**Hand-over after the customer visit: selfie stick for travel shops**

The customer runs shops at stations, airports and sights. Its buyers want group pictures without asking a stranger. It needs an extending selfie stick with a wireless shutter button in the handle. It is a cheap product, often bought on impulse, and cost matters a great deal. Volume is 200,000 a year.

What it has to do:

- Stow in a handbag: at most 230 mm long, with nothing to take off. Opened out, at least 600 mm from the foot to the top of the phone holder.
- Weigh no more than 200 g without the phone.
- Hold a phone in landscape: 55 to 85 mm wide, up to 11 mm thick and up to 400 g, case included. The phone goes in or out within a few seconds, without tools.
- Tilt the phone at least 45 degrees each way, and keep the angle with the stick held level.
- Stay at any length, also with the phone straight above the hand. Opening or closing takes a pull or push of at most 30 N.
- Let the phone turn about the stick by no more than 5 degrees each way.
- Fire the phone's own camera over Bluetooth, with a thumb force of at most 3 N.
- Charge within two hours from the micro USB cables that buyers already own. Their plug bodies measure up to 10.6 x 8.5 mm.
- Hang from the wrist if dropped.

It is used outdoors, in damp air and with sweaty hands, but not in rain.

The maker produces small plastic goods and light metalwork. It has no draw bench, so it can't size tube by drawing. Assembly is by hand at benches, with simple fixtures.

# The design

**What the phone does to the stick**

The heaviest phone weighs 3.9 N. I design for 5 N, about a quarter more. The worst attitude is the stick level at full length. The centre of an 85 mm phone then lies about 500 mm beyond the handle, so the rod carries 5 x 500 = 2.5 N m where it leaves the hand.

At the tilt joint the phone's centre is 72 mm above the pivot and up to 30 mm in front of it, a lever of 78 mm. That makes 3.9 x 78 = 0.30 N m. The clamp's own weight adds a little, so the joint must hold 0.35 N m.

**Getting from 205 to 696 mm**

The rod is five nested steel tubes, 17.2 to 10.8 mm across, each about 125 mm long. The four sliding stages travel 94, 98, 101 and 104 mm, 397 mm in all. Four tubes of this length would reach only 592 mm. Longer ones could do it within the folded limit, but I take the fifth tube and keep the stick short.

With the clamp upright the closed stick is 299 mm long, well over the limit, so the clamp has to fold. A detachable clamp would break the "nothing to take off" rule. Instead the clamp is cranked 13.4 mm forward of the pivot. Swung back through 180 degrees, it lies behind the handle, whose back is 12.5 mm from the axis.

The walls are 0.25 mm stainless 304. Tube B, the first to leave the handle, has a section modulus of about 46 mm³ as a plain ring, so 2,500 / 46 = 54 MPa. The smaller tubes see similar values, because their levers are shorter. 304 yields above 200 MPa. The groove raises the stress somewhat. The stop bead, which sits at the neck where each tube bends most, may raise it several times, as it steps out 0.45 mm in a 0.25 mm wall. That local stress has still to be worked out.

**Holding length and stopping twist**

Twist collars would hold firmly, but there would be four to turn at every change of length. I use a split ring of phosphor bronze on the tail of each inner tube. It is wider when free than the bore round it, so it presses outward and drags at any length. I estimate 15 to 18 N a joint, against some 4 N of phone.

The rings' friction alone is no safe guard against twist. With the stick level, the phone's offset makes 3.9 x 30 = 117 N mm, while the smallest ring gives at most 18 x 5.95 = 107 N mm. So every tube has a groove 1.8 mm deep, which forms a rib inside and rides in the groove of the next tube. The flanks run 0.04 mm apart.

Each mouth is necked to 0.05 mm round the tube inside it. At full length a rolled bead meets that neck, so the ring takes no blow. Each tail is rolled in, and stops the next tube when the rod is closed.

**A clamp that opens with one pull**

A screw clamp of 0.8 mm pitch would need 37.5 turns for 30 mm. A sprung jaw needs one lift. The upper jaw rides on two 3 mm steel rods inside hollow rails, with a spring round each rod.

- The jaws open from 54 to 87 mm.
- Each spring has 40 coils of 0.5 mm wire on a 4 mm mean diameter: 79,000 x 0.5⁴ / (8 x 4³ x 40) = 0.24 N/mm.
- The pair presses with about 7 N on a 55 mm phone and 21 N on an 85 mm one.
- A step in each bore stops the rod's head with the spring 26.9 mm long. Solid, it is about 21 mm.

Silicone pads with a low front lip hold the phone's edges. Between lip and rails there are 12.6 mm for its thickness.

**A tilt joint tightened by fingers**

The clamp's lug sits between the cheeks of a fork, on an M5 bolt with a wing knob. Two flat lands of 14 mm grip it. At a friction coefficient of 0.2 and a mean radius of 5 mm, 0.35 N m takes 350 / (2 x 0.2 x 5) = 175 N in the bolt. The gap between the lands is 0.16 mm wider than the lug, so the cheeks need to spring in only 0.08 mm each. The clamp swings 89 degrees forward and 181 back.

The fork is glass-filled nylon, which swells in damp air. Its stem is therefore a slip fit, 10.24 mm in a 10.3 mm bore. Only its waist is tight, where the tube's mouth is rolled in. A stem pressed in over its whole length would swell the tube where it slides in the next one.

**A handle with the radio below the steel**

A one-piece handle would need a core some 150 mm long, and boards and rod fitted blind. Two ABS half shells with 1.3 mm walls come from straight-pull moulds and give three cradles for the rod. Four screws close them.

The main board, with radio, charger and socket, lies below the rod, clear of the metal tubes. The socket stands 1.3 mm over the board's edge, and its face ends 0.2 mm behind the floor of the plug recess. Flush with the edge it would lie 1.5 mm back and hold the plug that much short. The cell lies behind the board. The button board sits under the thumb behind a clipped panel. A silicone grip covers the shells and their screws.

**Making it at 200,000 a year**

- Tubes: strip, roll-formed, seam-welded and drawn to size by a tube works, which asks for one symmetric section without holes. Beads and tails are rolled afterwards, and necks swaged on a mandrel.
- Rings: stamped and bent in a progressive die.
- Shells, cap, panel, button, clamp, jaw and fork: injection moulded with draft. Slides form the barbs, strap eye and cross holes.
- Knob and fork: moulded round the bolt's head and the nut.
- Grip and pads: compression-moulded silicone.
- Rods: cold headed, thread-rolled and nickel plated. Springs: coiled and zinc plated.
- Circuit boards: FR4, etched in panels and reflow-soldered.

Bolt, nut, screws, switch, radio and charger chips with their small parts, USB socket, 50 mAh cell, tape and wrist strap are bought.

**Order of assembly**

1. Build the rod from the smallest tube outward: spring on a ring, slide the next tube over, roll its tail in. Then fit the fork and roll the mouth into its waist.
2. Snap the lower pad onto the clamp and set the jaw on its rails. Put springs and rods in from below, screw the rods into the jaw and snap its pad on.
3. Wire and try the boards. Screw the main board in, and pass the button board out through the front shell's window. Tape the cell into the back shell.
4. Lay the rod between the shells, screw them shut, snap the cap in and pull the grip on.
5. Clip in the panel with its button, bolt on the clamp and hitch the strap to the cap.

**Check against the brief**

- Folded, at most 230 mm: met, 204.5 mm with the knob's wings upright.
- Open, at least 600 mm: met, 696 mm.
- At most 200 g: about 180 g by estimate; to be weighed.
- Phones 55 to 85 mm wide and 11 mm thick: met, 54 to 87 mm and 12.6 mm.
- 400 g phone: not shown yet. As plain rings the tubes see about 54 MPa at 5 N, against a yield above 200 MPa, but groove and stop beads must be reckoned in before release. Fork, clamp and the thin walls at the necks are to be load-tested.
- Quick loading: one lift of the jaw without tools, against up to 22 N; the time is to be tested.
- Tilt of 45 degrees each way: met, 89 and 181. Holding the angle rests on the friction coefficient; to be tested.
- Stays at any length, at most 30 N: not assured until the tube works confirms the 0.02 mm, which tubes as rolled wouldn't hold; then to be tested with drawn ones. The estimate is 15 to 18 N, and up to 24 N at the smallest tube with a large, damp stem.
- Twist, at most 5 degrees: 0.04 mm at radii of 5 to 7 mm gives about 1.5 degrees over four stages, and about 2 with the stem's play, but only if the tubes are true; to be tested with drawn ones.
- Button, at most 3 N: met, the switch takes 1.6 N.
- Charging within two hours: not met yet, as the main board's tracks from socket to charger and cell have still to be laid out. 50 mAh at 50 mA is one hour plus the taper; then to be tested. The plug recess is 11.4 x 9 mm, so it takes the plugs of 10.6 x 8.5 mm if their corners are rounded by at least 1 mm.
- Bluetooth shutter: not met yet. The main board carries the radio, charger and socket, but its tracks, aerial and small parts (crystal, capacitors, resistors and lamps) have still to be laid out round them, and the model doesn't have these. Then it is to be tested with phones.
- Wrist strap: fitted; the jerk of a drop is to be tested.
- Damp air: stainless tubes, plated rods and springs and the slip-fit stem allow for it; to be tested.
- Cost: not costed. Parts, drawn tubes and bench time must be priced before release, and the customer must be asked for a target.

The main weak spot is the tubes. The sliding force and the twist need them true to about 0.02 mm, which rolls alone don't hold. So a tube works draws all five to size. Before release it must confirm the 0.02 mm on this grooved section, and a rod of them has to pass the tests of sliding force and twist. The price of the drawing comes on top of a cost not yet worked out. The first batch has to be gauged. The rod also rocks by an estimated 2 degrees at full length, about 11 mm at the phone. Nothing is sealed against water. To reach the cell one must remove the panel, the grip, the end cap and four screws.

design.py (build123d, millimetres) builds the pieces and their assembly, and ends with product, the parts list, where each made piece names the folder of its shop programs. Its other words: bodies: what moves as one, the first standing still; joins: how the copies of a body hold; joints: a tree, each at 0 in the pose drawn; after: joints that move first; holds_by: the pair that keeps a setting, or hand, or load; stops: copies that meet at the end of a range; followers: pushed along until they touch; springs: their two ends; cables: drawn only; order: each copy with the way it comes from, and how far; show: about six seconds of the product at work; stands: false if it is held, hung or bolted down; comes_out: pulls right out; carries: the load of its use; yearly: how many are made in a year; spec: the ratings, loads, sizes and flows of such a product. Part 1 of 2:

FILE: design.py
"""Telescopic selfie stick with a Bluetooth shutter: rod closed, clamp upright."""
import math
from functools import cache

from build123d import *


DRAFT, LONG_DRAFT = 1, 0.55

# Rod: five grooved tubes, the largest first, drawn to size within 0.02 by a tube works
TUBE_D = [17.2, 15.6, 14, 12.4, 10.8]
TUBE_WALL, TUBE_GAP = 0.25, 0.55
GROOVE_DEPTH, GROOVE_R, GROOVE_FLANK, SHOULDER_R = 1.8, 0.6, 21, 0.6  # the flanks of two tubes run 0.04 apart
NECK, NECK_LAND = 0.5, 1  # each mouth is swaged on a mandrel, 0.05 clear of the tube inside; the smallest is rolled tight on the fork's stem
BEAD, BEAD_CREST = 0.45, 0.6  # two beads seat the shoe, and a third meets the neck at full length
CURL, CURL_LAND = 0.7, 0.3  # each tail is rolled in after fitting, and the next one lands in its cone
OVERLAP = {1: 31, 2: 28, 3: 25, 4: 22}  # left in the next tube at full length
ROD_FLOOR, ROD_TAIL, ROD_TOP, FLANGE_Z = 36, 38.3, 163, 164.7
SHOE_T, SHOE_SPLIT, SHOE_LENGTH = 0.5, 3, {1: 12, 2: 11, 3: 10, 4: 9}  # a split ring that fills the gap all round, keyed by the outer tube's rib
SHOE_SPRING = {1: 1.3, 2: 1.05, 3: 0.8, 4: 0.6}  # a free shoe is so much wider than its bore, and drags with about 15 N
SHOE_PRESS = 0.03  # so much of that spring is drawn
SHOE_Z = CURL_LAND + CURL + 2 * BEAD + BEAD_CREST
SQUARING = math.tan(math.radians(22.5))  # how far a 45 degree step shifts along the tube for each mm of wall
NESTING = TUBE_GAP - TUBE_WALL * SQUARING
TAIL_Z = [ROD_TAIL - k * NESTING for k in range(5)]
TUBE_LENGTH = [top - tail for top, tail in zip([ROD_TOP] * 4 + [FLANGE_Z], TAIL_Z)]
TRAVEL = [ROD_TOP - overlap - TAIL_Z[k] for k, overlap in OVERLAP.items()]

# Handle
HALF, FRONT, BACK, HANDLE_TOP, MOUTH_D = 13.75, -15, 12.5, 161.3, 18.2
SIDE_SAG, FRONT_SAG, BACK_SAG, FRONT_R, BACK_R = 1.2, 1.2, 2, 5, 7
TOP_SLOPE, FOOT_SLOPE, FOOT_CROWN, FOOT_R, FOOT_DROP = 31, 15, 42, 3.6, 1.1
GRIP_T, GRIP_STRETCH, GRIP_DROP, GRIP_LIP = 0.9, 0.4, 0.5, 4
HUMP_Y, HUMP_Z, HUMP_RAMP, HUMP_SAG, HUMP_R = -17, (104.5, 141.5), 4, 0.3, 2.5
OVAL_W, OVAL_L, OVAL_H, OVAL_Z, OVAL_PITCH = 8, 13, 0.9, 12.5, 28
SHELL_WALL, RIB_T, RIB_Z, CRADLE_PRESS = 1.3, 1.2, (44, 96, 147), 0.03
LIP_T, LIP_L, LIP_H, LIP_Z = 1, 5, 1.2, (70, 130)
SCREW_D, PILOT_D, CLEAR_D, BOSS_D, HEAD_ROOM = 1.7, 1.35, 2, 3.8, 3.7
SHELL_SCREWS = [(s * 10.6, z) for s in (1, -1) for z in RIB_Z[::2]]
SHELL_SCREW_L, SCREW_SEAT, SHELL_PILOT, BOARD_SCREW_L, BOARD_PILOT = 8, 3.5, 5.2, 5, 4.6
LIP_X = HALF - GRIP_T - SHELL_WALL
LIPS = [(s * (LIP_X - LIP_T / 2 - 0.1), z) for s in (1, -1) for z in LIP_Z]
WIRE_X, WIRE_WAY, FLOOR_Z = -5, 3.6, ROD_FLOOR - RIB_T / 2 - 0.09
CAP_TOP, CAP_WALL, HOOK_W, HOOK_T, BARB, BARB_W, BARB_Z, BARB_H, BARB_PLAY = 12.5, 1.4, 7, 1.4, 0.5, 6.4, 22, 2.4, 0.2
USB_Y, USB_Z, USB_MOUTH, USB_PLUG = -5.2, 4.4, (8.4, 3.4), (11.4, 9)  # micro USB type B and its plug's body
EYE_X, EYE_Y, EYE_Z, EYE_D, EYE_BAR, EYE_T = -4.5, 5, 3.5, 2.2, 1.7, 2.4  # a lug under the foot, open to a ready-made loop
LAMP_X, LAMP_D = 8, 1.8
PANEL_W, PANEL_L, PANEL_R, PANEL_Y, PANEL_Z = 20.3, 35.3, 2.5, -17.3, 123
PANEL_T, PANEL_SKIRT, PANEL_SEAT, PANEL_LIP, PANEL_HUG = 1.5, 2.2, -13, 0.9, 0.2
CLIP_W, CLIP_T, CLIP_BARB, CLIP_Z, CATCH_Y = 4, 1.1, 0.4, (111, 135), -8  # the panel clips in, and can be prised out
CATCH_X = PANEL_W / 2 - PANEL_LIP
BUTTON_D, BUTTON_Z, BUTTON_PROUD = 11, 118.3, 0.5
BUTTON_PLAY, SWITCH_TRAVEL = 0.2, 0.25  # the play keeps the button from holding the switch down
BUTTON_TRAVEL = BUTTON_PLAY + SWITCH_TRAVEL

# Electronics
BOARD_T, BOARD_HOLE = 1, 2
MAIN_W, MAIN_L, MAIN_Y, MAIN_Z = 19.4, 28.4, -7.5, 5.9
MAIN_HOLES = [(s * 6.9, 25.6) for s in (1, -1)]
MAIN_WIRES = [(x, 26.2) for x in (-3.6, -1.8, 0, 1.8, 3.6)]  # cell +, cell -, ground, key, lamp
SOCKET, SOCKET_MOUTH, SOCKET_TONGUE, SOCKET_OUT = (7.5, 5, 2.6), (6.9, 1.9), (3.7, 0.6), 1.3  # it stands out over the board's edge, into the cap's mouth
RADIO, RADIO_AT, CHARGER, CHARGER_AT = (5, 5, 0.9), (0, 14), (2.9, 2.8, 1.1), (6, 9)
KEY_W, KEY_SPAN, KEY_Y, KEY_HOLE = 14.4, (-10, 12), -11.7, (5.2, 9)  # it lies on two cradles, sunk in the shell so that the grip slides over it
KEY_SCREW = (KEY_HOLE[0], BUTTON_Z + KEY_HOLE[1])
KEY_LUG_L, KEY_LUG_Z, KEY_PLAY = 2, 115, 0.1  # two lugs keep the board from turning on its screw into the way of the panel's clips
KEY_WIRES = [(x, -8) for x in (-5, -3, -1)]
SWITCH_W, SWITCH_BODY, SWITCH_H, SWITCH_STEM = 5.1, 1.1, 1.5, 2
CELL, CELL_Z, CELL_SEAT, TAPE = (10, 4, 22), 22.5, 9.6, (8, 0.8, 16)  # a 401020 cell with its protection board

# Hinge, about the pivot
PIVOT_Z, LUG_W, LUG_R, FORK_W, CHEEK_EDGE = 192, 11, 9.2, 19, 2
FORK_SLOT, LAND_D, LUG_PLAY = 12, 14, 0.16  # the cheeks spring in by the play, and grip the lug with two flat lands
LUG_CORE = (4, 5.5)  # radii
FLANGE_D, FLANGE_T, FORK_FLOOR, WEB_TOP, WEB_T, WEB_R = 23.4, 3.3, -23, -11, 2.4, 0.5
STEM_L, STEM_CORE, STEM_PRESS, SEAT_H = 18, 5, 0.03, 0.15
STEM_PLAY = 0.03  # only the waist is tight, so that the stem doesn't swell the smallest tube where it slides in the next
NUT_BOSS_D, NUT_BOSS_X = 12.7, -14.6
BOLT_D, BOLT_L, BOLT_AF, BOLT_HEAD, BOLT_PITCH, NUT_H, BOLT_X, NUT_X = 5, 30, 8, 3.5, 0.8, 4.7, 16, -9  # M5
HUB_D, WING_SPAN, WING_X, WING_T, WING_R = 11.5, 25, (14, 24.2), 4.2, 2.5
KNOB_SEAT = FORK_W / 2 + SEAT_H
BOLT_AT, NUT_AT = Plane.YZ.offset(BOLT_X).location, Plane.YZ.offset(NUT_X - NUT_H).location

# Clamp, about the pivot
PLATE_W, PLATE_Z, PLATE_T, PLATE_R, FLARE_R = 46.2, 17.5, 3.5, 6, 8
CLAMP_BACK, CLAMP_FRONT, CRANK_D = -13.4, -39.6, 11  # cranked, to fold against the handle
RAIL_X, RAIL_W, RAIL_R, RAIL_TOP = 18.1, 9.4, 2, 83.5  # the rails taper by their draft
RAIL_Y = CLAMP_BACK - 0.3 - RAIL_W / 2
RAILS = [(s * RAIL_X, RAIL_Y) for s in (1, -1)]
JAW_W, JAW_Z, JAW_T, STROKE = 44.7, 91.4, 3, 33
PULL_W, PULL_H, PULL_T = 13.2, 12.3, 2.8
PULL_RIB_R, PULL_RIB_Z, PULL_RIB_PITCH, PULL_RIB_W = 0.55, 2.4, 1.9, (9.5, 9.5, 9.5, 9, 6)
PAD_W, PAD_H, PAD_END_R = 44.4, 8.8, 4
PAD_D, PAD_Y, PAD_LIP, PAD_SEAT = 16, -31.2, 2.5, 0.6
RIM_W, RIM_D, RIM_H, RIM_T, PAD_STRETCH = 38, 11, 5.4, 1.4, (1.6, 0.8)
RIM_LIP, RIM_LIP_T, RIM_LIP_X = 0.8, 1.4, 13  # the pad snaps over a flange round each end of the rim
GUIDE_D, GUIDE_HEAD_D, GUIDE_HEAD_T, GUIDE_SLOT, GUIDE_LAND = 3, 6, 1.6, 0.8, 4
THREAD_D, THREAD_PITCH, THREAD_L, GUIDE_SINK, JAW_HOLE = 2.5, 0.45, 5.5, 2.5, 9.5  # M2.5; the rod's shoulder seats in the jaw
HEAD_BORE, SPRING_BORE = 6.9, 5.3
SPRING_D, SPRING_WIRE, SPRING_COILS, SPRING_FREE = 4.5, 0.5, 40, 73
GUIDE_Z = PLATE_Z + 0.5 + GUIDE_HEAD_T
GUIDE_L = RAIL_TOP + GUIDE_SINK - GUIDE_Z
SPRING_L = RAIL_TOP - GUIDE_LAND - GUIDE_Z
FOLD, TILT = -181, 89.5  # back onto the grip, forward onto the fork's web

# Wrist strap, bought ready-made with its cord lock and cord loop
BRAID_W, BRAID_T, BUNCH = 7.6, 1.3, (3.2, 6.2)
LOOP_Z, LOOP_TOP = (72, 85, 100, 120, 140, 160, 180), (40.6, 197.5)
LOOP_OPEN = (0.2, 0.9, 1.8, 2.8, 3.2, 2.8, 1.6)  # how far each leg bows from the other
LOOP_X = {-1: (41, 41.7, 42.8, 44.4, 44.4, 43.4, 42.3), 1: (40, 39, 38, 36, 34.5, 35.3, 38)}
TAIL_ROWS = [(36.9, 43.7, 6.6, 38), (33.6, 39.6, 6.8, 30), (31, 34.6, 6.4, 24)]  # x, z, width, lean
LOCK_X, LOCK_Z, LOCK_LEAN = 40.4, 53.9, 6
LOCK_D, LOCK_WAIST, LOCK_L, LOCK_BRAID, PLUNGER_D, PLUNGER_OUT = 16, 14.2, 10.5, 6.6, 10.6, 3.8
LOCK_FLOOR, LOCK_TRAVEL, LOCK_EYE, LOCK_EYE_Z = 1, 2.2, (6.6, 5), 5.7  # pressed, the two eyes line up and the braid runs free
SLEEVE_X, SLEEVE_Z, SLEEVE_LEAN = 28.2, 28.6, 23
SLEEVE_W, SLEEVE_T, SLEEVE_L, SLEEVE_WALL, SLEEVE_POCKET, CORD_D, CORD_PITCH = 8.4, 5, 16, 1.1, 10, 0.7, 0.9


def sin(a):
    return math.sin(math.radians(a))


def cos(a):
    return math.cos(math.radians(a))


def tan(a):
    return math.tan(math.radians(a))


def facing(y):
    """The upright plane at y, looking toward the button side: sketch x and y are x and z."""
    return Plane.XZ.offset(-y)


def ahead(y):
    """The same plane, for features that grow toward the back: sketch x and y are -x and z."""
    return Plane((0, y, 0), x_dir=(-1, 0, 0), z_dir=(0, 1, 0))


# ---------------------------------------------------------------- rod
def grooved(d, inset=0, neck=0):
    """A tube's outline, or what lies inset inside it; neck draws the round part in, but not the groove."""
    bottom = d / 2 - GROOVE_DEPTH + GROOVE_R
    turn = GROOVE_FLANK - math.degrees(math.asin((bottom * sin(GROOVE_FLANK) - GROOVE_R - SHOULDER_R) / (d / 2 - neck - SHOULDER_R)))
    r, out, flank = d / 2 - neck - inset, Vector(sin(turn), -cos(turn)), Vector(-cos(GROOVE_FLANK), -sin(GROOVE_FLANK))
    right = [out * r, out * r + (flank - out) * (SHOULDER_R - inset), Vector(0, -bottom) - flank * (GROOVE_R + inset)]
    left = [Vector(-p.X, p.Y) for p in right]
    with BuildSketch() as outline:
        with BuildLine():
            ThreePointArc(left[0], (0, r), right[0])
            RadiusArc(right[0], right[1], SHOULDER_R - inset)
            Line(right[1], right[2])
            RadiusArc(right[2], left[2], -GROOVE_R - inset)
            Line(left[2], left[1])
            RadiusArc(left[1], left[0], SHOULDER_R - inset)
        make_face()
    return outline.face()


def stepped(d, inset, length, steps, start=0):
    """That outline as a bar whose round part steps at 45 degrees; steps: (height, how far out). Their radii are left off"""
    rows = [(0, start)]
    for z, out in steps:
        rise = out - rows[-1][1]
        z += math.copysign(inset * SQUARING, rise)
        rows += [(z, rows[-1][1]), (z + abs(rise), out)]
    with BuildPart() as bar:
        loft([Pos(Z=z) * grooved(d, inset, -out) for z, out in [*rows, (length, rows[-1][1])]], ruled=True)
    return bar.part


def tube_form(k, inset):
    """Tube k as a solid bar: rolled-in tail, beads and neck. The largest has a bead each side of the handle's lowest cradle"""
    span = 2 * BEAD + BEAD_CREST
    bead = lambda z: [(z, BEAD), (z + BEAD + BEAD_CREST, 0)]
    if k:
        stop = OVERLAP[k] - NECK_LAND - NECK + NESTING - span
        steps = [(CURL_LAND, BEAD), (SHOE_Z - BEAD, 0), *bead(SHOE_Z + SHOE_LENGTH[k]), *bead(stop)]
    else:
        cradle = RIB_Z[0] - ROD_TAIL
        steps = [(CURL_LAND, 0), *bead(cradle - RIB_T / 4 - span), *bead(cradle + RIB_T / 4)]
    return stepped(TUBE_D[k], inset, TUBE_LENGTH[k], [*steps, (TUBE_LENGTH[k] - NECK_LAND - NECK, -NECK)], -CURL)


def make_tube(k):
    with BuildPart() as tube:
        add(tube_form(k, 0))
        add(tube_form(k, TUBE_WALL), mode=Mode.SUBTRACT)
    return tube.part


def shoe_arc(k):
    """Inside radius and angle of the shoe on tube k."""
    radius = TUBE_D[k] / 2 + TUBE_GAP + SHOE_PRESS - SHOE_T
    return radius, 360 - math.degrees(SHOE_SPLIT / radius)


def make_shoe(k):  # as it sits, sprung against the bore of the tube round it
    radius, arc = shoe_arc(k)
    with BuildPart() as shoe:
        with BuildSketch(Plane.XZ.rotated((0, 0, 90 - arc / 2))), Locations((radius, 0)):
            Rectangle(SHOE_T, SHOE_LENGTH[k], align=Align.MIN)
        revolve(axis=Axis.Z, revolution_arc=arc)
    return shoe.part


# ---------------------------------------------------------------- handle
@cache
def handle_outline(inset=0, raised=0):
    """The grip's section, or what lies inset inside it; raised runs from 0 to 1 up the ramps of the thumb area."""
    front, sag, corner = (a + (b - a) * raised for a, b in ((FRONT, HUMP_Y), (FRONT_SAG, HUMP_SAG), (FRONT_R, HUMP_R)))
    side_x = lambda y: HALF - SIDE_SAG * (y / FRONT) ** 2
    fy, by = front + sag, BACK - BACK_SAG
    with BuildSketch() as outline:
        with BuildLine():
            ThreePointArc((-side_x(fy), fy), (0, front), (side_x(fy), fy))
            ThreePointArc((side_x(fy), fy), (HALF, 0), (side_x(by), by))
            ThreePointArc((side_x(by), by), (0, BACK), (-side_x(by), by))
            ThreePointArc((-side_x(by), by), (-HALF, 0), (-side_x(fy), fy))
        make_face()
        fillet(outline.vertices().sort_by(Axis.Y)[:2], corner)
        fillet([v for v in outline.vertices() if v.Y > 0], BACK_R)
        if inset:
            offset(amount=-inset)
    return outline.face()


def foot(inset, top, taper=0):
    """The handle up to top, from its foot, which is crowned and rises toward the back."""
    with BuildPart() as body:
        extrude(Pos(Z=top) * handle_outline(inset), top + 5, dir=(0, 0, -1), taper=taper)
        with BuildSketch(Plane((0, FRONT, -FOOT_DROP), x_dir=(1, 0, 0), z_dir=(0, -cos(FOOT_SLOPE), -sin(FOOT_SLOPE)))):
            with Locations((0, FOOT_CROWN)):
                Circle(FOOT_CROWN - inset)
                Rectangle(FOOT_CROWN, HANDLE_TOP, align=(Align.CENTER, Align.MIN))
        extrude(amount=HANDLE_TOP, both=True, mode=Mode.INTERSECT)
        fillet(body.faces().sort_by(Axis.Z)[0].edges(), FOOT_R - inset)
    return body.part


def above_roof(drop=0):
    """All that lies over the handle's top, which slopes down toward the button."""
    with BuildPart() as air:
        with BuildSketch(Plane.YZ), Locations((0, HANDLE_TOP - drop)):
            Polygon((-20, -20 * tan(TOP_SLOPE)), (0, 0), (20, -20 * tan(DRAFT)), (20, 20), (-20, 20), align=None)
        extrude(amount=20, both=True)
    return air.part


@cache
def shell_body(wall=0):
    """Both shells as one lump; with wall, the room inside them."""
    with BuildPart() as body:
        extrude(Pos(Z=CAP_TOP - wall) * handle_outline(GRIP_T + wall), HANDLE_TOP, dir=(0, 0, 1))
        add(above_roof(wall), mode=Mode.SUBTRACT)
    return body.part


def panel_outline(inset=0):
    with BuildSketch() as outline, Locations((0, PANEL_Z)):
        RectangleRounded(PANEL_W - 2 * inset, PANEL_L - 2 * inset, max(PANEL_R - inset, 0.6))
    return outline.face()


def make_grip():
    low, high = HUMP_Z
    ramp = [(0, 0), (0.25, 0.16), (0.5, 0.5), (0.75, 0.84), (1, 1)]
    girth = (OVAL_W ** 2 / 4 + OVAL_H ** 2) / (2 * OVAL_H)
    with BuildPart() as oval:
        with BuildSketch(Plane.YZ):
            Ellipse(girth, girth * OVAL_L / OVAL_W)
            split(bisect_by=Plane.YZ)
        revolve(axis=Axis.Z)
        split(bisect_by=facing(2 * OVAL_H - girth))
    with BuildPart() as grip:
        add(foot(0, low - HUMP_RAMP))
        loft([Pos(Z=low - HUMP_RAMP * (1 - u)) * handle_outline(0, v) for u, v in ramp])
        extrude(Pos(Z=low) * handle_outline(0, 1), high - low, dir=(0, 0, 1))
        loft([Pos(Z=high + HUMP_RAMP * u) * handle_outline(0, 1 - v) for u, v in ramp])
        extrude(Pos(Z=high + HUMP_RAMP) * handle_outline(), HANDLE_TOP - high, dir=(0, 0, 1))
        add(above_roof(GRIP_DROP), mode=Mode.SUBTRACT)
        fillet([e for e in grip.edges().filter_by_position(Axis.Z, high + HUMP_RAMP + 5, HANDLE_TOP) if e.geom_type == GeomType.ELLIPSE], 0.8)
        with Locations([(0, FRONT - OVAL_H + girth, OVAL_Z + k * OVAL_PITCH) for k in range(3)]):
            add(oval.part)
        add(foot(GRIP_T + GRIP_STRETCH, HANDLE_TOP), mode=Mode.SUBTRACT)
        with BuildSketch():  # opening in the foot
            add(handle_outline(GRIP_LIP))
        extrude(amount=CAP_TOP, both=True, mode=Mode.SUBTRACT)
        extrude(facing(0) * panel_outline(PANEL_HUG), -2 * HUMP_Y, dir=(0, -1, 0), mode=Mode.SUBTRACT)
    return grip.part


def half_shell(side):
    """What the two shells share: wall, cradles keyed to the groove, the rod's floor, screw posts and windows for the cap's barbs."""
    plane, depth = (facing(0), -FRONT) if side < 0 else (ahead(0), BACK)
    with BuildPart() as ribs:
        with BuildSketch(plane):
            with Locations([(0, z) for z in [FLOOR_Z, *RIB_Z] + [BUTTON_Z, KEY_SCREW[1]] * (side < 0)]):
                Rectangle(2 * HALF, RIB_T)
        extrude(amount=depth, taper=-LONG_DRAFT)
        with BuildSketch(plane), Locations([(x + math.copysign(1, x), z) for x, z in SHELL_SCREWS]):
            SlotCenterToCenter(2, BOSS_D if side < 0 else HEAD_ROOM + 2.4)
        extrude(amount=depth, taper=-LONG_DRAFT)
        if side < 0:
            with BuildSketch(plane), Locations([(x + math.copysign(LIP_T / 2, x), z) for x, z in LIPS]):
                Rectangle(2 * LIP_T, LIP_L)
            extrude(amount=depth, taper=-LONG_DRAFT)
            with BuildSketch(facing(CATCH_Y)), Locations([(s * (CATCH_X + 2), z) for s in (1, -1) for z in CLIP_Z]):  # catches for the panel's clips
                Rectangle(3.9, CLIP_W + 1)
            extrude(amount=depth, taper=-LONG_DRAFT)
            with BuildSketch(facing(KEY_Y + BOARD_SCREW_L)), Locations(KEY_SCREW):  # boss for the button board
                Circle(BOSS_D / 2)
            extrude(amount=depth, taper=-LONG_DRAFT)
            extrude(facing(KEY_Y) * panel_outline(-1.5), depth)  # frame under the panel's seat
    with BuildPart() as shell:
        add(shell_body())
        fillet([e for e in shell.edges().filter_by_position(Axis.Z, RIB_Z[-1], HANDLE_TOP) if e.geom_type == GeomType.ELLIPSE], 0.5)
        add(shell_body(SHELL_WALL) - ribs.part, mode=Mode.SUBTRACT)
        add(Pos(Z=ROD_TAIL) * tube_form(0, CRADLE_PRESS), mode=Mode.SUBTRACT)
        with Locations((0, 0, HANDLE_TOP)):
            Cylinder(MOUTH_D / 2, 2 * (HANDLE_TOP - RIB_Z[-1] - 4), mode=Mode.SUBTRACT)
        with Locations((0, 0, BARB_Z + BARB_H / 2)):
            Box(2 * HALF, BARB_W + BARB_PLAY, BARB_H + 2 * BARB_PLAY, mode=Mode.SUBTRACT)
        split(bisect_by=plane)
    return shell.part

def make_front_shell():
    with BuildPart() as shell:
        add(half_shell(-1))
        with BuildSketch(ahead(0)), Locations(LIPS):  # lips that reach across the seam
            Rectangle(LIP_T, LIP_L)
        extrude(amount=LIP_H, taper=2 * DRAFT)
        with BuildSketch(facing(0)), Locations(SHELL_SCREWS):
            Circle(PILOT_D / 2)
        extrude(amount=SHELL_PILOT, taper=LONG_DRAFT, mode=Mode.SUBTRACT)
        extrude(facing(PANEL_SEAT) * panel_outline(-0.15), 2, dir=(0, -1, 0), mode=Mode.SUBTRACT)
        with BuildSketch(facing(KEY_Y)):  # window, with a lug at each edge of the button board
            add(panel_outline(PANEL_LIP))
            with Locations([(s * (KEY_W / 2 + KEY_PLAY + 2), KEY_LUG_Z) for s in (1, -1)]):
                Rectangle(4, KEY_LUG_L, mode=Mode.SUBTRACT)
        extrude(amount=5, taper=-DRAFT, mode=Mode.SUBTRACT)
        with BuildSketch(facing(KEY_Y)), Locations(KEY_SCREW):
            Circle(PILOT_D / 2)
        extrude(amount=KEY_Y, mode=Mode.SUBTRACT)
        with BuildSketch(facing(0)), Locations([(WIRE_X, z) for z in (FLOOR_Z, *RIB_Z[:2])]):  # way for the wires
            Rectangle(WIRE_WAY, 2 * RIB_T)
        extrude(amount=-FRONT - GRIP_T - SHELL_WALL - 0.6, taper=DRAFT, mode=Mode.SUBTRACT)
        with BuildSketch(facing(MAIN_Y)):  # bosses and rests for the main board
            with Locations([(-u, MAIN_Z + v) for u, v in MAIN_HOLES]):
                Circle(BOSS_D / 2)
            with Locations([(-u, CAP_TOP + 2) for u, v in MAIN_HOLES]):
                Rectangle(RIB_T, 3)
        extrude(amount=5.5, taper=-DRAFT)
        with BuildSketch(facing(MAIN_Y)), Locations([(-u, MAIN_Z + v) for u, v in MAIN_HOLES]):
            Circle(PILOT_D / 2)
        extrude(amount=BOARD_PILOT, taper=LONG_DRAFT, mode=Mode.SUBTRACT)
    return shell.part


def make_back_shell():
    with BuildPart() as shell:
        add(half_shell(1))
        with BuildSketch(ahead(0)), Locations(SHELL_SCREWS):
            Circle(CLEAR_D / 2)
        extrude(amount=BACK, mode=Mode.SUBTRACT)
        with BuildSketch(ahead(SCREW_SEAT)), Locations([(x + math.copysign(2, x), z) for x, z in SHELL_SCREWS]):
            SlotCenterToCenter(4, HEAD_ROOM)
        extrude(amount=BACK, taper=-LONG_DRAFT, mode=Mode.SUBTRACT)
        with BuildSketch(ahead(CELL_SEAT)), Locations((0, CELL_Z)):  # flat for the cell
            Rectangle(TAPE[0] + 1, TAPE[2] + 1)
        extrude(amount=1.2)
    return shell.part


def make_end_cap():
    hook_x = LIP_X - 0.15
    with BuildPart() as cap:
        add(foot(GRIP_T, CAP_TOP, LONG_DRAFT))
        with BuildPart(mode=Mode.SUBTRACT):
            add(foot(GRIP_T + CAP_WALL, CAP_TOP, LONG_DRAFT))
            with BuildSketch(Plane.XY.offset(USB_Z + 1.2)), Locations((0, USB_Y)):
                RectangleRounded(USB_PLUG[0] + 2.6, USB_PLUG[1] + 2.6, 3)
            extrude(amount=-USB_Z, taper=-DRAFT, mode=Mode.SUBTRACT)
            with BuildSketch(Plane.XY.offset(CAP_TOP)), Locations([(s * (hook_x - HOOK_T + 2), 0) for s in (1, -1)]):
                Rectangle(4, HOOK_W)
            extrude(amount=-CAP_TOP, taper=-LONG_DRAFT, mode=Mode.SUBTRACT)
        with BuildSketch(Plane.XY.offset(CAP_TOP)), Locations([(s * (hook_x - HOOK_T / 2), 0) for s in (1, -1)]):
            Rectangle(HOOK_T, HOOK_W)
        extrude(amount=BARB_Z + BARB_H - CAP_TOP, taper=LONG_DRAFT)
        with BuildSketch(Plane.XZ):
            Polygon((hook_x - 0.3, BARB_Z), (LIP_X + BARB, BARB_Z), (LIP_X + BARB, BARB_Z + 0.5), (hook_x - 0.3, BARB_Z + BARB_H), align=None)
            mirror(about=Plane.YZ)
        extrude(amount=BARB_W / 2, both=True)
        with BuildSketch(Plane.XY.offset(USB_Z)), Locations((0, USB_Y)):
            RectangleRounded(*USB_PLUG, 2)
        extrude(amount=-USB_Z, taper=-DRAFT, mode=Mode.SUBTRACT)
        with BuildSketch():
            with Locations((0, USB_Y)):
                RectangleRounded(*USB_MOUTH, 0.6)
            with Locations((LAMP_X, USB_Y)):  # lamp window
                Circle(LAMP_D / 2)
        extrude(amount=CAP_TOP, mode=Mode.SUBTRACT)
        with BuildPart() as eye:  # strap eye
            with BuildSketch(Plane.YZ.offset(EYE_X - EYE_T / 2)), Locations((EYE_Y, EYE_Z)):
                Circle(r := EYE_D / 2 + EYE_BAR)
                Polygon((-r, 0), (r, 0), (r + 0.3, 6), (-r - 0.3, 6), align=None)
                Circle(EYE_D / 2, mode=Mode.SUBTRACT)
            extrude(amount=EYE_T)
            fillet(eye.edges().filter_by(GeomType.CIRCLE).filter_by(lambda e: e.radius < EYE_D), 0.4)
            add(foot(GRIP_T + CAP_WALL / 2, CAP_TOP + 1), mode=Mode.SUBTRACT)
    return cap.part


def make_panel():
    """About its own face: z runs toward the thumb."""
    seat, catch, arm = PANEL_Y - PANEL_SEAT, PANEL_Y - CATCH_Y, CATCH_X - 0.1
    at = Pos(0, -PANEL_Z)
    with BuildPart() as panel:
        extrude(at * Pos(Z=seat) * panel_outline(), -seat, dir=(0, 0, 1), taper=DRAFT)
        fillet(panel.edges().group_by(Axis.Z)[-1], 0.5)
        extrude(at * Pos(Z=-PANEL_T) * panel_outline(PANEL_SKIRT), 6, dir=(0, 0, -1), taper=-DRAFT, mode=Mode.SUBTRACT)
        with BuildSketch(*[facing(z - PANEL_Z) for z in CLIP_Z]):  # clips: 20 degrees in, 45 degrees out
            Polygon((arm - CLIP_T, seat), (arm - CLIP_T + 0.07, catch - 2.2), (arm, catch - 2.2), (CATCH_X + CLIP_BARB, catch - 0.7),
                    (CATCH_X + CLIP_BARB, catch - CLIP_BARB), (arm, catch + 0.1), (arm, seat), align=None)
            mirror(about=Plane.YZ)
        extrude(amount=CLIP_W / 2, both=True)
        with Locations((0, BUTTON_Z - PANEL_Z)):
            Cylinder(BUTTON_D / 2 + 0.2, 2 * PANEL_T + 1, mode=Mode.SUBTRACT)
    return panel.part


def make_button():
    """About the panel's face. Smoked, so that the lamp glows through."""
    r, pip = BUTTON_D / 2, PANEL_Y - KEY_Y + BOARD_T + SWITCH_H + BUTTON_PLAY
    with BuildPart() as button:
        with BuildSketch(Plane.XZ) as half:
            Polygon((0, BUTTON_PROUD), (0, pip), (1.1, pip), (1.2, -1), (r - 1.3, -1), (r - 1.2, -PANEL_T - 1), (r + 1, -PANEL_T - 1),
                    (r + 1, -PANEL_T), (r, -PANEL_T), (r, BUTTON_PROUD), align=None)
            fillet(half.vertices().group_by(Axis.Y)[-1].sort_by(Axis.X)[-1], 0.7)
        revolve(axis=Axis.Z)
    return button.part


# ---------------------------------------------------------------- electronics
def board(width, span, holes):
    with BuildPart() as plate:
        with BuildSketch():
            with Locations((0, sum(span) / 2)):
                RectangleRounded(width, span[1] - span[0], 1)
            with Locations(holes):
                Circle(BOARD_HOLE / 2, mode=Mode.SUBTRACT)
        extrude(amount=BOARD_T)
    return plate.part


def make_main_board():
    return board(MAIN_W, (0, MAIN_L), MAIN_HOLES)


def make_socket():
    """On its board, with the mouth at y = 0."""
    width, length, height = SOCKET
    with BuildPart() as socket:
        with BuildSketch(Plane.XZ), Locations((0, height / 2)):
            RectangleRounded(width, height, 0.5)
        extrude(amount=-length)
        with BuildSketch(Plane.XZ), Locations((0, height / 2)):
            Rectangle(*SOCKET_MOUTH)
            Rectangle(*SOCKET_TONGUE, mode=Mode.SUBTRACT)
        extrude(amount=0.5 - length, mode=Mode.SUBTRACT)
    return socket.part


def make_chip(size):
    with BuildPart() as chip:
        Box(*size, align=(Align.CENTER, Align.CENTER, Align.MIN))
    return chip.part


def make_button_board():
    return board(KEY_W, KEY_SPAN, [KEY_HOLE])


def make_switch():
    with BuildPart() as switch:
        with BuildSketch():
            RectangleRounded(SWITCH_W, SWITCH_W, 0.8)
        extrude(amount=SWITCH_BODY)
        with Locations((0, 0, SWITCH_BODY)):
            Hole(SWITCH_STEM / 2 + 0.05, 0.4 + SWITCH_TRAVEL)
    return switch.part


def make_switch_stem():
    with BuildPart() as stem:
        with BuildSketch(Plane.XY.offset(SWITCH_BODY - 0.4)):
            Circle(SWITCH_STEM / 2)
        extrude(amount=SWITCH_H - SWITCH_BODY + 0.4)
    return stem.part


def make_cell():
    with BuildPart() as cell:
        Box(*CELL)
        fillet(cell.edges().filter_by(Axis.Z), 1)
    return cell.part


def make_tape():
    with BuildPart() as tape:
        Box(*TAPE)
    return tape.part


def make_screw(length):
    with BuildPart() as screw:
        with BuildSketch(Plane.XZ):
            Polygon((0, -length), (0.2, -length), (SCREW_D / 2, 1.3 - length), (SCREW_D / 2, 0), (1.6, 0), (1.6, 0.8), (1.1, 1.4), (0, 1.4), align=None)
        revolve(axis=Axis.Z)
    return screw.part


# ---------------------------------------------------------------- hinge
def make_fork():
    base, tight = FLANGE_Z - PIVOT_Z, STEM_PLAY + STEM_PRESS
    with BuildPart() as fork:
        with BuildSketch(Plane.XZ), Locations((0, base + 1)):
            Rectangle(FORK_W, 40, align=(Align.CENTER, Align.MIN))
        extrude(amount=LUG_R + 1, both=True, taper=LONG_DRAFT)
        with BuildSketch(Plane.YZ):
            Circle(LUG_R)
            Rectangle(2 * LUG_R, -base - 2, align=(Align.CENTER, Align.MAX))
        extrude(amount=FORK_W, both=True, mode=Mode.INTERSECT)
        fillet([e for e in fork.edges() if abs(e.center().X) > LUG_W / 2 and abs(e.center().Y) > 1 and e.center().Z > base + 3], CHEEK_EDGE)
        with BuildSketch(Plane.XZ), Locations((0, FORK_FLOOR)):
            RectangleRounded(FORK_SLOT, 40, 0.6, align=(Align.CENTER, Align.MIN))
        extrude(amount=LUG_R + 1, both=True, taper=-LONG_DRAFT, mode=Mode.SUBTRACT)
        with Locations((0, 0, FORK_FLOOR - 1)):
            Box(FORK_SLOT + 2, WEB_T, WEB_TOP - FORK_FLOOR + 1, align=(Align.CENTER, Align.CENTER, Align.MIN))
        fillet([e for e in fork.edges(Select.NEW) if e.center().Z < WEB_TOP - 1], WEB_R)
        with BuildPart():  # the lands; their chamfers lead the lug in
            with BuildSketch(Plane.YZ.offset((LUG_W + LUG_PLAY) / 2)):
                Circle(LAND_D / 2)
            extrude(amount=0.6, taper=-45)
            mirror(about=Plane.YZ)
        with BuildSketch(Plane.XZ) as rim:
            Polygon((0, base), (6, base), (FLANGE_D / 2, base + 0.3), (FLANGE_D / 2, base + FLANGE_T - 0.3), (0, base + FLANGE_T + 0.3), align=None)
            fillet(rim.vertices().group_by(Axis.X)[-1], 1.2)
        revolve(axis=Axis.Z)
        with Locations((0, 0, base - STEM_L)):  # stem with a waist for the smallest tube's neck
            add(stepped(TUBE_D[-1], TUBE_WALL + STEM_PLAY, STEM_L, [(STEM_L - NECK_LAND - NECK + tight, tight - NECK)]))
        with BuildSketch(Plane.XZ), Locations((0, base - STEM_L)):  # lead-in
            Polygon((0, -0.3), (6, -0.3), (6, 2.4), (4.5, 0.4), align=None)
        revolve(axis=Axis.Z, mode=Mode.SUBTRACT)
        with BuildSketch(Plane.XY.offset(base - STEM_L)), Locations((0, 0.5)):
            Circle(STEM_CORE / 2)
        extrude(amount=STEM_L + 2, taper=DRAFT, mode=Mode.SUBTRACT)
        with BuildSketch(Plane.YZ.offset(-FORK_SLOT / 2 - 1)):
            Circle(NUT_BOSS_D / 2)
        extrude(amount=NUT_BOSS_X + FORK_SLOT / 2 + 1)
        with BuildSketch(Plane.YZ.offset(KNOB_SEAT)):
            Circle(HUB_D / 2)
        extrude(amount=-1)
        add(NUT_AT * make_nut(), mode=Mode.SUBTRACT)  # moulded round an ISO 4032 M5 nut
        Cylinder(BOLT_D / 2 + 0.15, 2 * FORK_W, rotation=(0, 90, 0), mode=Mode.SUBTRACT)
    return fork.part


def make_bolt():
    with BuildPart() as bolt:
        with BuildSketch():
            RegularPolygon(BOLT_AF / 2, 6, major_radius=False)
        extrude(amount=BOLT_HEAD)
        with BuildSketch():
            Circle(BOLT_D / 2)
        extrude(amount=-BOLT_L)
    return bolt.part


def make_nut():
    with BuildPart() as nut:
        with BuildSketch():
            RegularPolygon(BOLT_AF / 2, 6, major_radius=False)
            Circle(BOLT_D / 2, mode=Mode.SUBTRACT)
        extrude(amount=NUT_H)
    return nut.part


def make_knob():
    end = WING_X[1]
    with BuildPart() as knob:
        with BuildSketch(Plane.YZ.offset(KNOB_SEAT)):
            Circle(HUB_D / 2)
        extrude(amount=end - 0.4 - KNOB_SEAT)
        with BuildSketch():  # the hub's end falls away to the wings' thickness
            Polygon((end - 3, HUB_D / 2 + 0.1), (end, 1), (end, HUB_D / 2 + 0.1), align=None)
            mirror(about=Plane.XZ)
        extrude(amount=HUB_D, both=True, mode=Mode.SUBTRACT)
        with BuildPart() as wings:
            with BuildSketch(Plane.XZ), Locations((sum(WING_X) / 2, 0)):
                RectangleRounded(end - WING_X[0], WING_SPAN, WING_R)
            extrude(amount=WING_T / 2, both=True, taper=2 * DRAFT)
            fillet(wings.edges().group_by(Axis.Y)[0] + wings.edges().group_by(Axis.Y)[-1], 0.8)
        add(BOLT_AT * make_bolt(), mode=Mode.SUBTRACT)
    return knob.part


# ---------------------------------------------------------------- clamp
def jaw_outline(width):
    with BuildSketch() as outline:
        with Locations((0, CLAMP_FRONT)):
            Rectangle(width, CLAMP_BACK - CLAMP_FRONT, align=(Align.CENTER, Align.MIN))
        fillet(outline.vertices().group_by(Axis.Y)[0], PLATE_R)
        fillet(outline.vertices().group_by(Axis.Y)[-1], JAW_T)
    return outline.face()


def pad_rim():
    """The flanged wall over which a pad is stretched."""
    with BuildPart() as rim:
        with BuildSketch():
            RectangleRounded(RIM_W, RIM_D, 3)
        extrude(amount=RIM_H, taper=LONG_DRAFT)
        with BuildSketch(Plane.XY.offset(RIM_H - RIM_LIP_T)):
            RectangleRounded(RIM_W + 2 * RIM_LIP, RIM_D + 2 * RIM_LIP, 3 + RIM_LIP)
            Rectangle(2 * RIM_LIP_X, 2 * RIM_D, mode=Mode.SUBTRACT)
        extrude(amount=RIM_LIP_T, taper=20)
        with BuildSketch():
            RectangleRounded(RIM_W - 2 * RIM_T, RIM_D - 2 * RIM_T, 3 - RIM_T)
        extrude(amount=RIM_H, taper=-LONG_DRAFT, mode=Mode.SUBTRACT)
    return rim.part


def neck_channel(grow=0):
    """Cores out the lug's neck from behind."""
    deck, front = PLATE_Z + PLATE_T, CLAMP_BACK - 7.5 - grow
    with BuildPart() as channel:
        with BuildSketch(Plane.XY.offset(deck + grow)), Locations((0, front)):
            Rectangle(LUG_W - 4.4 + 2 * grow, -front - 1, align=(Align.CENTER, Align.MIN))
        extrude(amount=-deck, taper=DRAFT)
        with BuildSketch(Plane.YZ):
            Polygon((front - 1, deck + 1), (front - 1, PLATE_Z + 1 - grow), (1 - LUG_R, 2 - grow), (0, 0), (0, deck + 1), align=None)
            Circle(LUG_R - grow, mode=Mode.SUBTRACT)
        extrude(amount=LUG_W, both=True, mode=Mode.INTERSECT)
    return channel.part


def make_frame():
    deck, step = PLATE_Z + PLATE_T, GUIDE_Z + STROKE
    crank = [(-6, -5), (3, 4.5), (CLAMP_BACK, PLATE_Z), (CLAMP_BACK, PLATE_Z + 1), (CLAMP_BACK - CRANK_D, PLATE_Z + 1), (CLAMP_BACK - CRANK_D, PLATE_Z)]
    with BuildPart() as frame:
        with BuildSketch(Plane.YZ) as side:
            Circle(LUG_R)
            Polygon(*crank, align=None)
        extrude(amount=LUG_W / 2, both=True, taper=DRAFT)
        with BuildPart():  # flares from the neck to the plate
            with BuildSketch(Plane.XZ):
                with Locations((0, PLATE_Z - FLARE_R)):
                    Rectangle(LUG_W + 2 * FLARE_R, FLARE_R + 0.5, align=(Align.CENTER, Align.MIN))
                with Locations([(s * (LUG_W / 2 + FLARE_R), PLATE_Z - FLARE_R) for s in (1, -1)]):
                    Circle(FLARE_R, mode=Mode.SUBTRACT)
            extrude(amount=-CLAMP_FRONT)
            with BuildSketch(Plane.YZ):
                Polygon((CLAMP_BACK - 0.4, PLATE_Z + 1), (CLAMP_BACK - 0.6, PLATE_Z - FLARE_R), (CLAMP_BACK - 4, PLATE_Z - FLARE_R), (CLAMP_BACK - CRANK_D, PLATE_Z + 1), align=None)
            extrude(amount=PLATE_W, both=True, mode=Mode.INTERSECT)
        extrude(Pos(Z=PLATE_Z) * jaw_outline(PLATE_W), PLATE_T, dir=(0, 0, 1), taper=DRAFT)
        with BuildSketch(Plane.XY.offset(deck)), Locations(RAILS):
            RectangleRounded(RAIL_W, RAIL_W, RAIL_R)
        extrude(amount=RAIL_TOP - deck, taper=LONG_DRAFT)
        with Locations((0, PAD_Y, deck)):
            add(pad_rim())
        with BuildSketch(Plane.XY.offset(deck)), Locations((0, PAD_Y)):  # the plate is cored under the pad
            RectangleRounded(RIM_W - 2 * RIM_T, RIM_D - 2 * RIM_T, 3 - RIM_T)
        extrude(amount=-PLATE_T / 2, taper=DRAFT, mode=Mode.SUBTRACT)
        for z0, z1, d, taper in ((PLATE_Z, step, HEAD_BORE, LONG_DRAFT), (step, RAIL_TOP - GUIDE_LAND, SPRING_BORE, LONG_DRAFT), (step, RAIL_TOP, GUIDE_D + 0.25, 0)):
            with BuildSketch(Plane.XY.offset(z0)), Locations(RAILS):  # bores for the rod's head, the spring and the rod
                Circle(d / 2)
            extrude(amount=z1 - z0, taper=taper, mode=Mode.SUBTRACT)
        with BuildPart(mode=Mode.SUBTRACT):  # the lug is cored from both sides
            with BuildSketch(Plane.YZ.offset(1.2)):
                Circle(LUG_CORE[1])
                Circle(LUG_CORE[0], mode=Mode.SUBTRACT)
            extrude(amount=LUG_W / 2, taper=-DRAFT)
            mirror(about=Plane.YZ)
        add(neck_channel(), mode=Mode.SUBTRACT)
        Cylinder(BOLT_D / 2 + 0.15, 2 * LUG_W, rotation=(0, 90, 0), mode=Mode.SUBTRACT)
    return frame.part


def make_jaw(bore=THREAD_D, draft=0):
    top = JAW_Z + JAW_T
    post = RAIL_W - 2 * (RAIL_TOP - PLATE_Z - PLATE_T) * tan(LONG_DRAFT)
    with BuildPart() as jaw:
        extrude(Pos(Z=JAW_Z) * jaw_outline(JAW_W), JAW_T + 1, dir=(0, 0, 1), taper=DRAFT)
        split(bisect_by=Plane((0, RAIL_Y, top), z_dir=(0, -sin(LONG_DRAFT), cos(LONG_DRAFT))), keep=Keep.BOTTOM)
        fillet(jaw.faces().sort_by(Axis.Z)[-1].edges(), JAW_T - 0.6)
        with BuildSketch(Plane.XY.offset(RAIL_TOP)), Locations(RAILS):
            RectangleRounded(post, post, RAIL_R - 0.5)
        extrude(amount=JAW_Z - RAIL_TOP, taper=-LONG_DRAFT)
        with Locations(Pos(0, PAD_Y, JAW_Z) * Rot(Y=180)):
            add(pad_rim())
        with BuildPart() as pull:
            with BuildSketch(facing(RAIL_Y)), Locations((0, top)):
                SlotOverall(2 * PULL_H, PULL_W, rotation=90)
            extrude(amount=PULL_T, both=True)
            with BuildSketch(Plane.XY.offset(top - 0.5)), Locations((0, RAIL_Y)):
                Rectangle(PULL_W, PULL_T)
            extrude(amount=PULL_H + 1, taper=LONG_DRAFT, mode=Mode.INTERSECT)
        for k, width in enumerate(PULL_RIB_W):
            with Locations((0, RAIL_Y - PULL_T / 2 + 0.15, top + PULL_RIB_Z + k * PULL_RIB_PITCH)):
                Cylinder(PULL_RIB_R, width, rotation=(0, 90, 0))
        for d, depth in ((GUIDE_D + 0.05, GUIDE_SINK), (bore, JAW_HOLE)):  # seats and threads for the rods
            with BuildSketch(Plane.XY.offset(RAIL_TOP)), Locations(RAILS):
                Circle(d / 2)
            extrude(amount=depth, taper=draft, mode=Mode.SUBTRACT)
    return jaw.part

def make_pad():
    lip = PAD_LIP - PAD_D / 2
    with BuildPart() as pad:
        with BuildSketch() as plan:
            Rectangle(PAD_W, PAD_D)
            fillet(plan.vertices().group_by(Axis.Y)[0], PLATE_R - 0.5)
            fillet(plan.vertices().group_by(Axis.Y)[-1], 1)
        extrude(amount=PAD_H)
        with BuildSketch(Plane.XZ) as front:
            Rectangle(PAD_W + 0.2, PAD_H, align=(Align.CENTER, Align.MIN))
            fillet(front.vertices().group_by(Axis.Y)[-1], PAD_END_R)
        extrude(amount=PAD_D, both=True, mode=Mode.INTERSECT)
        with BuildSketch(Plane.YZ):  # seat for the phone's edge, behind a lip
            Polygon((lip - 0.5, PAD_H + 0.3), (lip + 1, PAD_H - PAD_SEAT), (PAD_D, PAD_H - PAD_SEAT), (PAD_D, PAD_H + 0.3), align=None)
        extrude(amount=PAD_W, both=True, mode=Mode.SUBTRACT)
        for grow, depth in ((0, RIM_H), (RIM_LIP, RIM_LIP_T)):  # pocket and groove, under the sizes of rim and flange
            with BuildSketch(Plane.XY.offset(RIM_H)):
                RectangleRounded(RIM_W - PAD_STRETCH[0] + 2 * grow, RIM_D - PAD_STRETCH[1] + 2 * grow, 2.5 + grow)
            extrude(amount=-depth, mode=Mode.SUBTRACT)
    return pad.part

def make_guide_rod():  # a long shoulder screw
    tip = GUIDE_L + THREAD_L
    with BuildPart() as rod:
        with BuildSketch(Plane.XZ) as half:
            Polygon((0, -GUIDE_HEAD_T), (GUIDE_HEAD_D / 2, -GUIDE_HEAD_T), (GUIDE_HEAD_D / 2, 0), (GUIDE_D / 2, 0), (GUIDE_D / 2, GUIDE_L),
                    (THREAD_D / 2, GUIDE_L), (THREAD_D / 2, tip), (0, tip), align=None)
            fillet([v for v in half.vertices() if v.X > 0.1 and v.Y < 0.1], 0.2)
        revolve(axis=Axis.Z)
        with Locations((0, 0, -GUIDE_HEAD_T)):
            Box(GUIDE_HEAD_D, GUIDE_SLOT, 2 * GUIDE_SLOT, mode=Mode.SUBTRACT)
    return rod.part


def make_spring():
    with BuildPart() as spring:
        with BuildSketch():
            Circle(SPRING_D / 2)
            Circle(SPRING_D / 2 - SPRING_WIRE, mode=Mode.SUBTRACT)
        extrude(amount=SPRING_L)
    return spring.part


# ---------------------------------------------------------------- strap
THROUGH_LOCK = Pos(LOCK_X, EYE_Y, LOCK_Z) * Rot(Y=LOCK_LEAN)
LOCK_AT = THROUGH_LOCK * Rot(Y=90) * Pos(Z=-LOCK_BRAID)
SLEEVE_AT = Pos(SLEEVE_X, EYE_Y, SLEEVE_Z) * Rot(Y=SLEEVE_LEAN)
POCKET = (SLEEVE_W - 2 * SLEEVE_WALL, SLEEVE_T - 2 * SLEEVE_WALL)


def ply(at, width, thick):
    with BuildSketch() as section:
        RectangleRounded(width, thick, 0.45 * min(width, thick))
    return at * section.face()


def make_strap():
    """One length of braid, folded at the top; both ends run through the lock into the sleeve."""
    reach, (top_x, top_z), fold = LOCK_D / 2, LOOP_TOP, BRAID_T / 2 + 0.6
    below = ply(THROUGH_LOCK * Pos(Z=1 - reach), *BUNCH)
    with BuildPart() as strap:
        extrude(ply(SLEEVE_AT, *POCKET), -SLEEVE_POCKET)
        loft([ply(SLEEVE_AT, *POCKET), *[ply(Pos(x, EYE_Y, z) * Rot(Y=lean), w, POCKET[1]) for x, z, w, lean in TAIL_ROWS[::-1]], below])
        extrude(below, 2 * reach - 1)
        for side, row in LOOP_X.items():
            gathered = [ply(THROUGH_LOCK * Pos(0, side * y, reach + z), w, t) for y, z, w, t in ((1.3, -0.5, 2.6, 2.2), (1.25, 3.5, 6, 1.6))]
            flat = [ply(Pos(x, EYE_Y + side * (fold + bow), z), BRAID_W, BRAID_T) for x, bow, z in zip((*row, top_x), (*LOOP_OPEN, 0), (*LOOP_Z, top_z))]
            loft(gathered + flat)
        revolve(flat[-1], Axis((0, EYE_Y, top_z), (1, 0, 0)), 180)
    return strap.part


def make_lock_barrel():
    r = LOCK_D / 2
    with BuildPart() as barrel:
        with BuildSketch(Plane.XZ) as half:
            with BuildLine():
                Polyline((r, 1.8), (r, 0.4), (0, -0.5), (0, LOCK_FLOOR), (PLUNGER_D / 2 + 0.15, LOCK_FLOOR), (PLUNGER_D / 2 + 0.25, LOCK_L), (r - 0.5, LOCK_L), (r - 0.5, LOCK_L - 1.4))
                ThreePointArc((r - 0.5, LOCK_L - 1.4), (LOCK_WAIST / 2, LOCK_L / 2 + 0.5), (r, 1.8))
            make_face()
            fillet([v for v in half.vertices() if v.X > r - 1], 0.5)
        revolve(axis=Axis.Z)
        with BuildSketch(Plane.YZ), Locations((0, LOCK_EYE_Z)):
            RectangleRounded(*LOCK_EYE, 1.6)
        extrude(amount=r, both=True, mode=Mode.SUBTRACT)
    return barrel.part


def make_lock_plunger():
    r, skirt, top = PLUNGER_D / 2, LOCK_FLOOR + LOCK_TRAVEL, LOCK_L + PLUNGER_OUT
    with BuildPart() as plunger:
        with BuildSketch(Plane.XZ) as half:
            Polygon((0, skirt), (r, skirt), (r, top - 0.3), (0, top), align=None)
            fillet(half.vertices().group_by(Axis.X)[-1].sort_by(Axis.Y)[-1], 0.8)
        revolve(axis=Axis.Z)
        with BuildSketch(Plane.YZ), Locations((0, LOCK_EYE_Z + LOCK_TRAVEL)):
            RectangleRounded(*LOCK_EYE, 1.6)
        extrude(amount=r, both=True, mode=Mode.SUBTRACT)
    return plunger.part


def make_sleeve():
    """It grips the ends of braid and cord."""
    with BuildPart() as sleeve:
        with BuildSketch():
            RectangleRounded(SLEEVE_W, SLEEVE_T, 2.3)
        extrude(amount=-SLEEVE_L, taper=LONG_DRAFT)
        fillet(sleeve.edges().group_by(Axis.Z)[0], 1.5)
        extrude(ply(Pos(), *POCKET), -SLEEVE_POCKET, mode=Mode.SUBTRACT)
        with BuildSketch(), GridLocations(0, CORD_PITCH, 1, 2):
            Circle(CORD_D / 2)
        extrude(amount=-SLEEVE_L, mode=Mode.SUBTRACT)
    return sleeve.part


def make_cord():
    """A closed loop, hitched on the eye: both strands pass through it, back under its bar and through their own bight"""
    out, over, under = EYE_T / 2 + 0.3, EYE_Z - EYE_D / 2 + 0.4, EYE_Z - EYE_D / 2 - EYE_BAR - 0.2

    def strand(side):
        held = [(SLEEVE_AT * Pos(0, side * CORD_PITCH / 2, z)).position for z in (-SLEEVE_POCKET, -SLEEVE_L - 1)]
        hitch = [(8.5, 0.45, over), (EYE_X - out, 0.45, over), (EYE_X - out, 0.45, under), (EYE_X + out, 1.2, under), (EYE_X + out, 1.2, over + 0.8)]
        return [*held, (17.9, EYE_Y + side, 9.3 + 0.6 * side), *[(x, EYE_Y + side * y, z) for x, y, z in hitch]]
    with BuildPart() as cord:
        with BuildLine() as run:
            FilletPolyline(*strand(-1), *strand(1)[::-1], radius=0.7)
        path = run.wire()
        with BuildSketch(Plane(path @ 0, z_dir=path % 0)):
            Circle(CORD_D / 2)
        sweep(path=path)
    return cord.part


HEAD = Pos(Z=PIVOT_Z)
PANEL_AT = facing(PANEL_Y).location
MAIN_AT = ahead(MAIN_Y).location * Pos(0, MAIN_Z)
KEY_AT = facing(KEY_Y).location * Pos(0, BUTTON_Z)

if __name__ == "__main__":
    pad, guide_rod, jaw_spring = make_pad(), make_guide_rod(), make_spring()
    long_screw, short_screw = make_screw(SHELL_SCREW_L), make_screw(BOARD_SCREW_L)
    assembly = Compound(children=[
        Pos() * make_front_shell(),  # Front shell-1
        Pos() * make_back_shell(),  # Back shell-1
        Pos() * make_end_cap(),  # End cap-1
        Pos() * make_grip(),  # Grip-1
        *[ahead(SCREW_SEAT).location * Pos(x, z) * long_screw for x, z in SHELL_SCREWS],  # Shell screw
        PANEL_AT * Pos(0, PANEL_Z) * make_panel(),  # Panel-1
        PANEL_AT * Pos(0, BUTTON_Z) * make_button(),  # Button-1
        KEY_AT * make_button_board(),  # Button board-1
        KEY_AT * Pos(Z=BOARD_T) * make_switch(),  # Switch-1
        KEY_AT * Pos(Z=BOARD_T) * make_switch_stem(),  # Switch stem-1
        MAIN_AT * make_main_board(),  # Main board-1
        MAIN_AT * Pos(0, -SOCKET_OUT, BOARD_T) * make_socket(),  # Socket-1
        MAIN_AT * Pos(*RADIO_AT, BOARD_T) * make_chip(RADIO),  # Radio-1
        MAIN_AT * Pos(*CHARGER_AT, BOARD_T) * make_chip(CHARGER),  # Charger-1
        *[MAIN_AT * Pos(u, v, BOARD_T) * short_screw for u, v in MAIN_HOLES],  # Board screw
        KEY_AT * Pos(*KEY_HOLE, BOARD_T) * short_screw,  # Board screw-3
        Pos(0, CELL_SEAT - TAPE[1] / 2, CELL_Z) * make_tape(),  # Cell tape-1
        Pos(0, CELL_SEAT - TAPE[1] - CELL[1] / 2, CELL_Z) * make_cell(),  # Cell-1
        Pos(Z=TAIL_Z[0]) * make_tube(0),  # Tube A-1
        Pos(Z=TAIL_Z[1]) * make_tube(1),  # Tube B-1
        Pos(Z=TAIL_Z[2]) * make_tube(2),  # Tube C-1
        Pos(Z=TAIL_Z[3]) * make_tube(3),  # Tube D-1
        Pos(Z=TAIL_Z[4]) * make_tube(4),  # Tube E-1
        Pos(Z=TAIL_Z[1] + SHOE_Z) * make_shoe(1),  # Friction shoe B-1
        Pos(Z=TAIL_Z[2] + SHOE_Z) * make_shoe(2),  # Friction shoe C-1
        Pos(Z=TAIL_Z[3] + SHOE_Z) * make_shoe(3),  # Friction shoe D-1
        Pos(Z=TAIL_Z[4] + SHOE_Z) * make_shoe(4),  # Friction shoe E-1
        HEAD * make_fork(),  # Fork-1
        HEAD * NUT_AT * make_nut(),  # Nut-1
        HEAD * BOLT_AT * make_bolt(),  # Bolt-1
        HEAD * make_knob(),  # Wing knob-1
        HEAD * make_frame(),  # Clamp frame-1
        HEAD * make_jaw(),  # Upper jaw-1
        HEAD * Pos(0, PAD_Y, PLATE_Z + PLATE_T) * pad,  # Jaw pad-1
        HEAD * Pos(0, PAD_Y, JAW_Z) * Rot(Y=180) * pad,  # Jaw pad-2
        *[HEAD * Pos(x, y, GUIDE_Z) * guide_rod for x, y in RAILS],  # Guide rod
        *[HEAD * Pos(x, y, GUIDE_Z) * jaw_spring for x, y in RAILS],  # Jaw spring
        Pos() * make_strap(),  # Wrist strap-1
        LOCK_AT * make_lock_barrel(),  # Lock barrel-1
        LOCK_AT * make_lock_plunger(),  # Lock plunger-1
        SLEEVE_AT * make_sleeve(),  # Strap sleeve-1
        Pos() * make_cord(),  # Cord-1
    ])


def made(name, material, finish, **more):
    return {name: {"folder": name.lower().replace(" ", "_"), "material": material, "finish": finish, **more}}


def thread(male, x, y, start, end):
    return {"male": male, "d": THREAD_D, "pitch": THREAD_PITCH, "from": [x, y, start], "to": [x, y, end]}


def at(place, *point):
    return list((place * Pos(*point)).position)


def put(*copies, way=None, travel=40, **more):
    return {"put": list(copies), **({"from": way, "travel": travel} if way else {}), **more}


BLACK, RUBBER, RED = "#1d1e22 plastic", "#2a2d33 rubber", "#ee3a24"
UP, DOWN, FORE, AFT, RIGHT = [0, 0, 1], [0, 0, -1], [0, -1, 0], [0, 1, 0], [1, 0, 0]
STAGES = list(zip("ABCD", "BCDE", TRAVEL))
BODY = dict(zip("ABCDE", ("handle", "tube B", "tube C", "tube D", "head")))
STRAP = "wrist strap of 8 mm polyester braid, with sprung cord lock and cord loop"
PIVOT, LOCK_AXIS = [0, 0, PIVOT_Z], [cos(LOCK_LEAN), 0, -sin(LOCK_LEAN)]

product = {
    "name": "Telescopic selfie stick with Bluetooth shutter",
    "yearly": 200000,
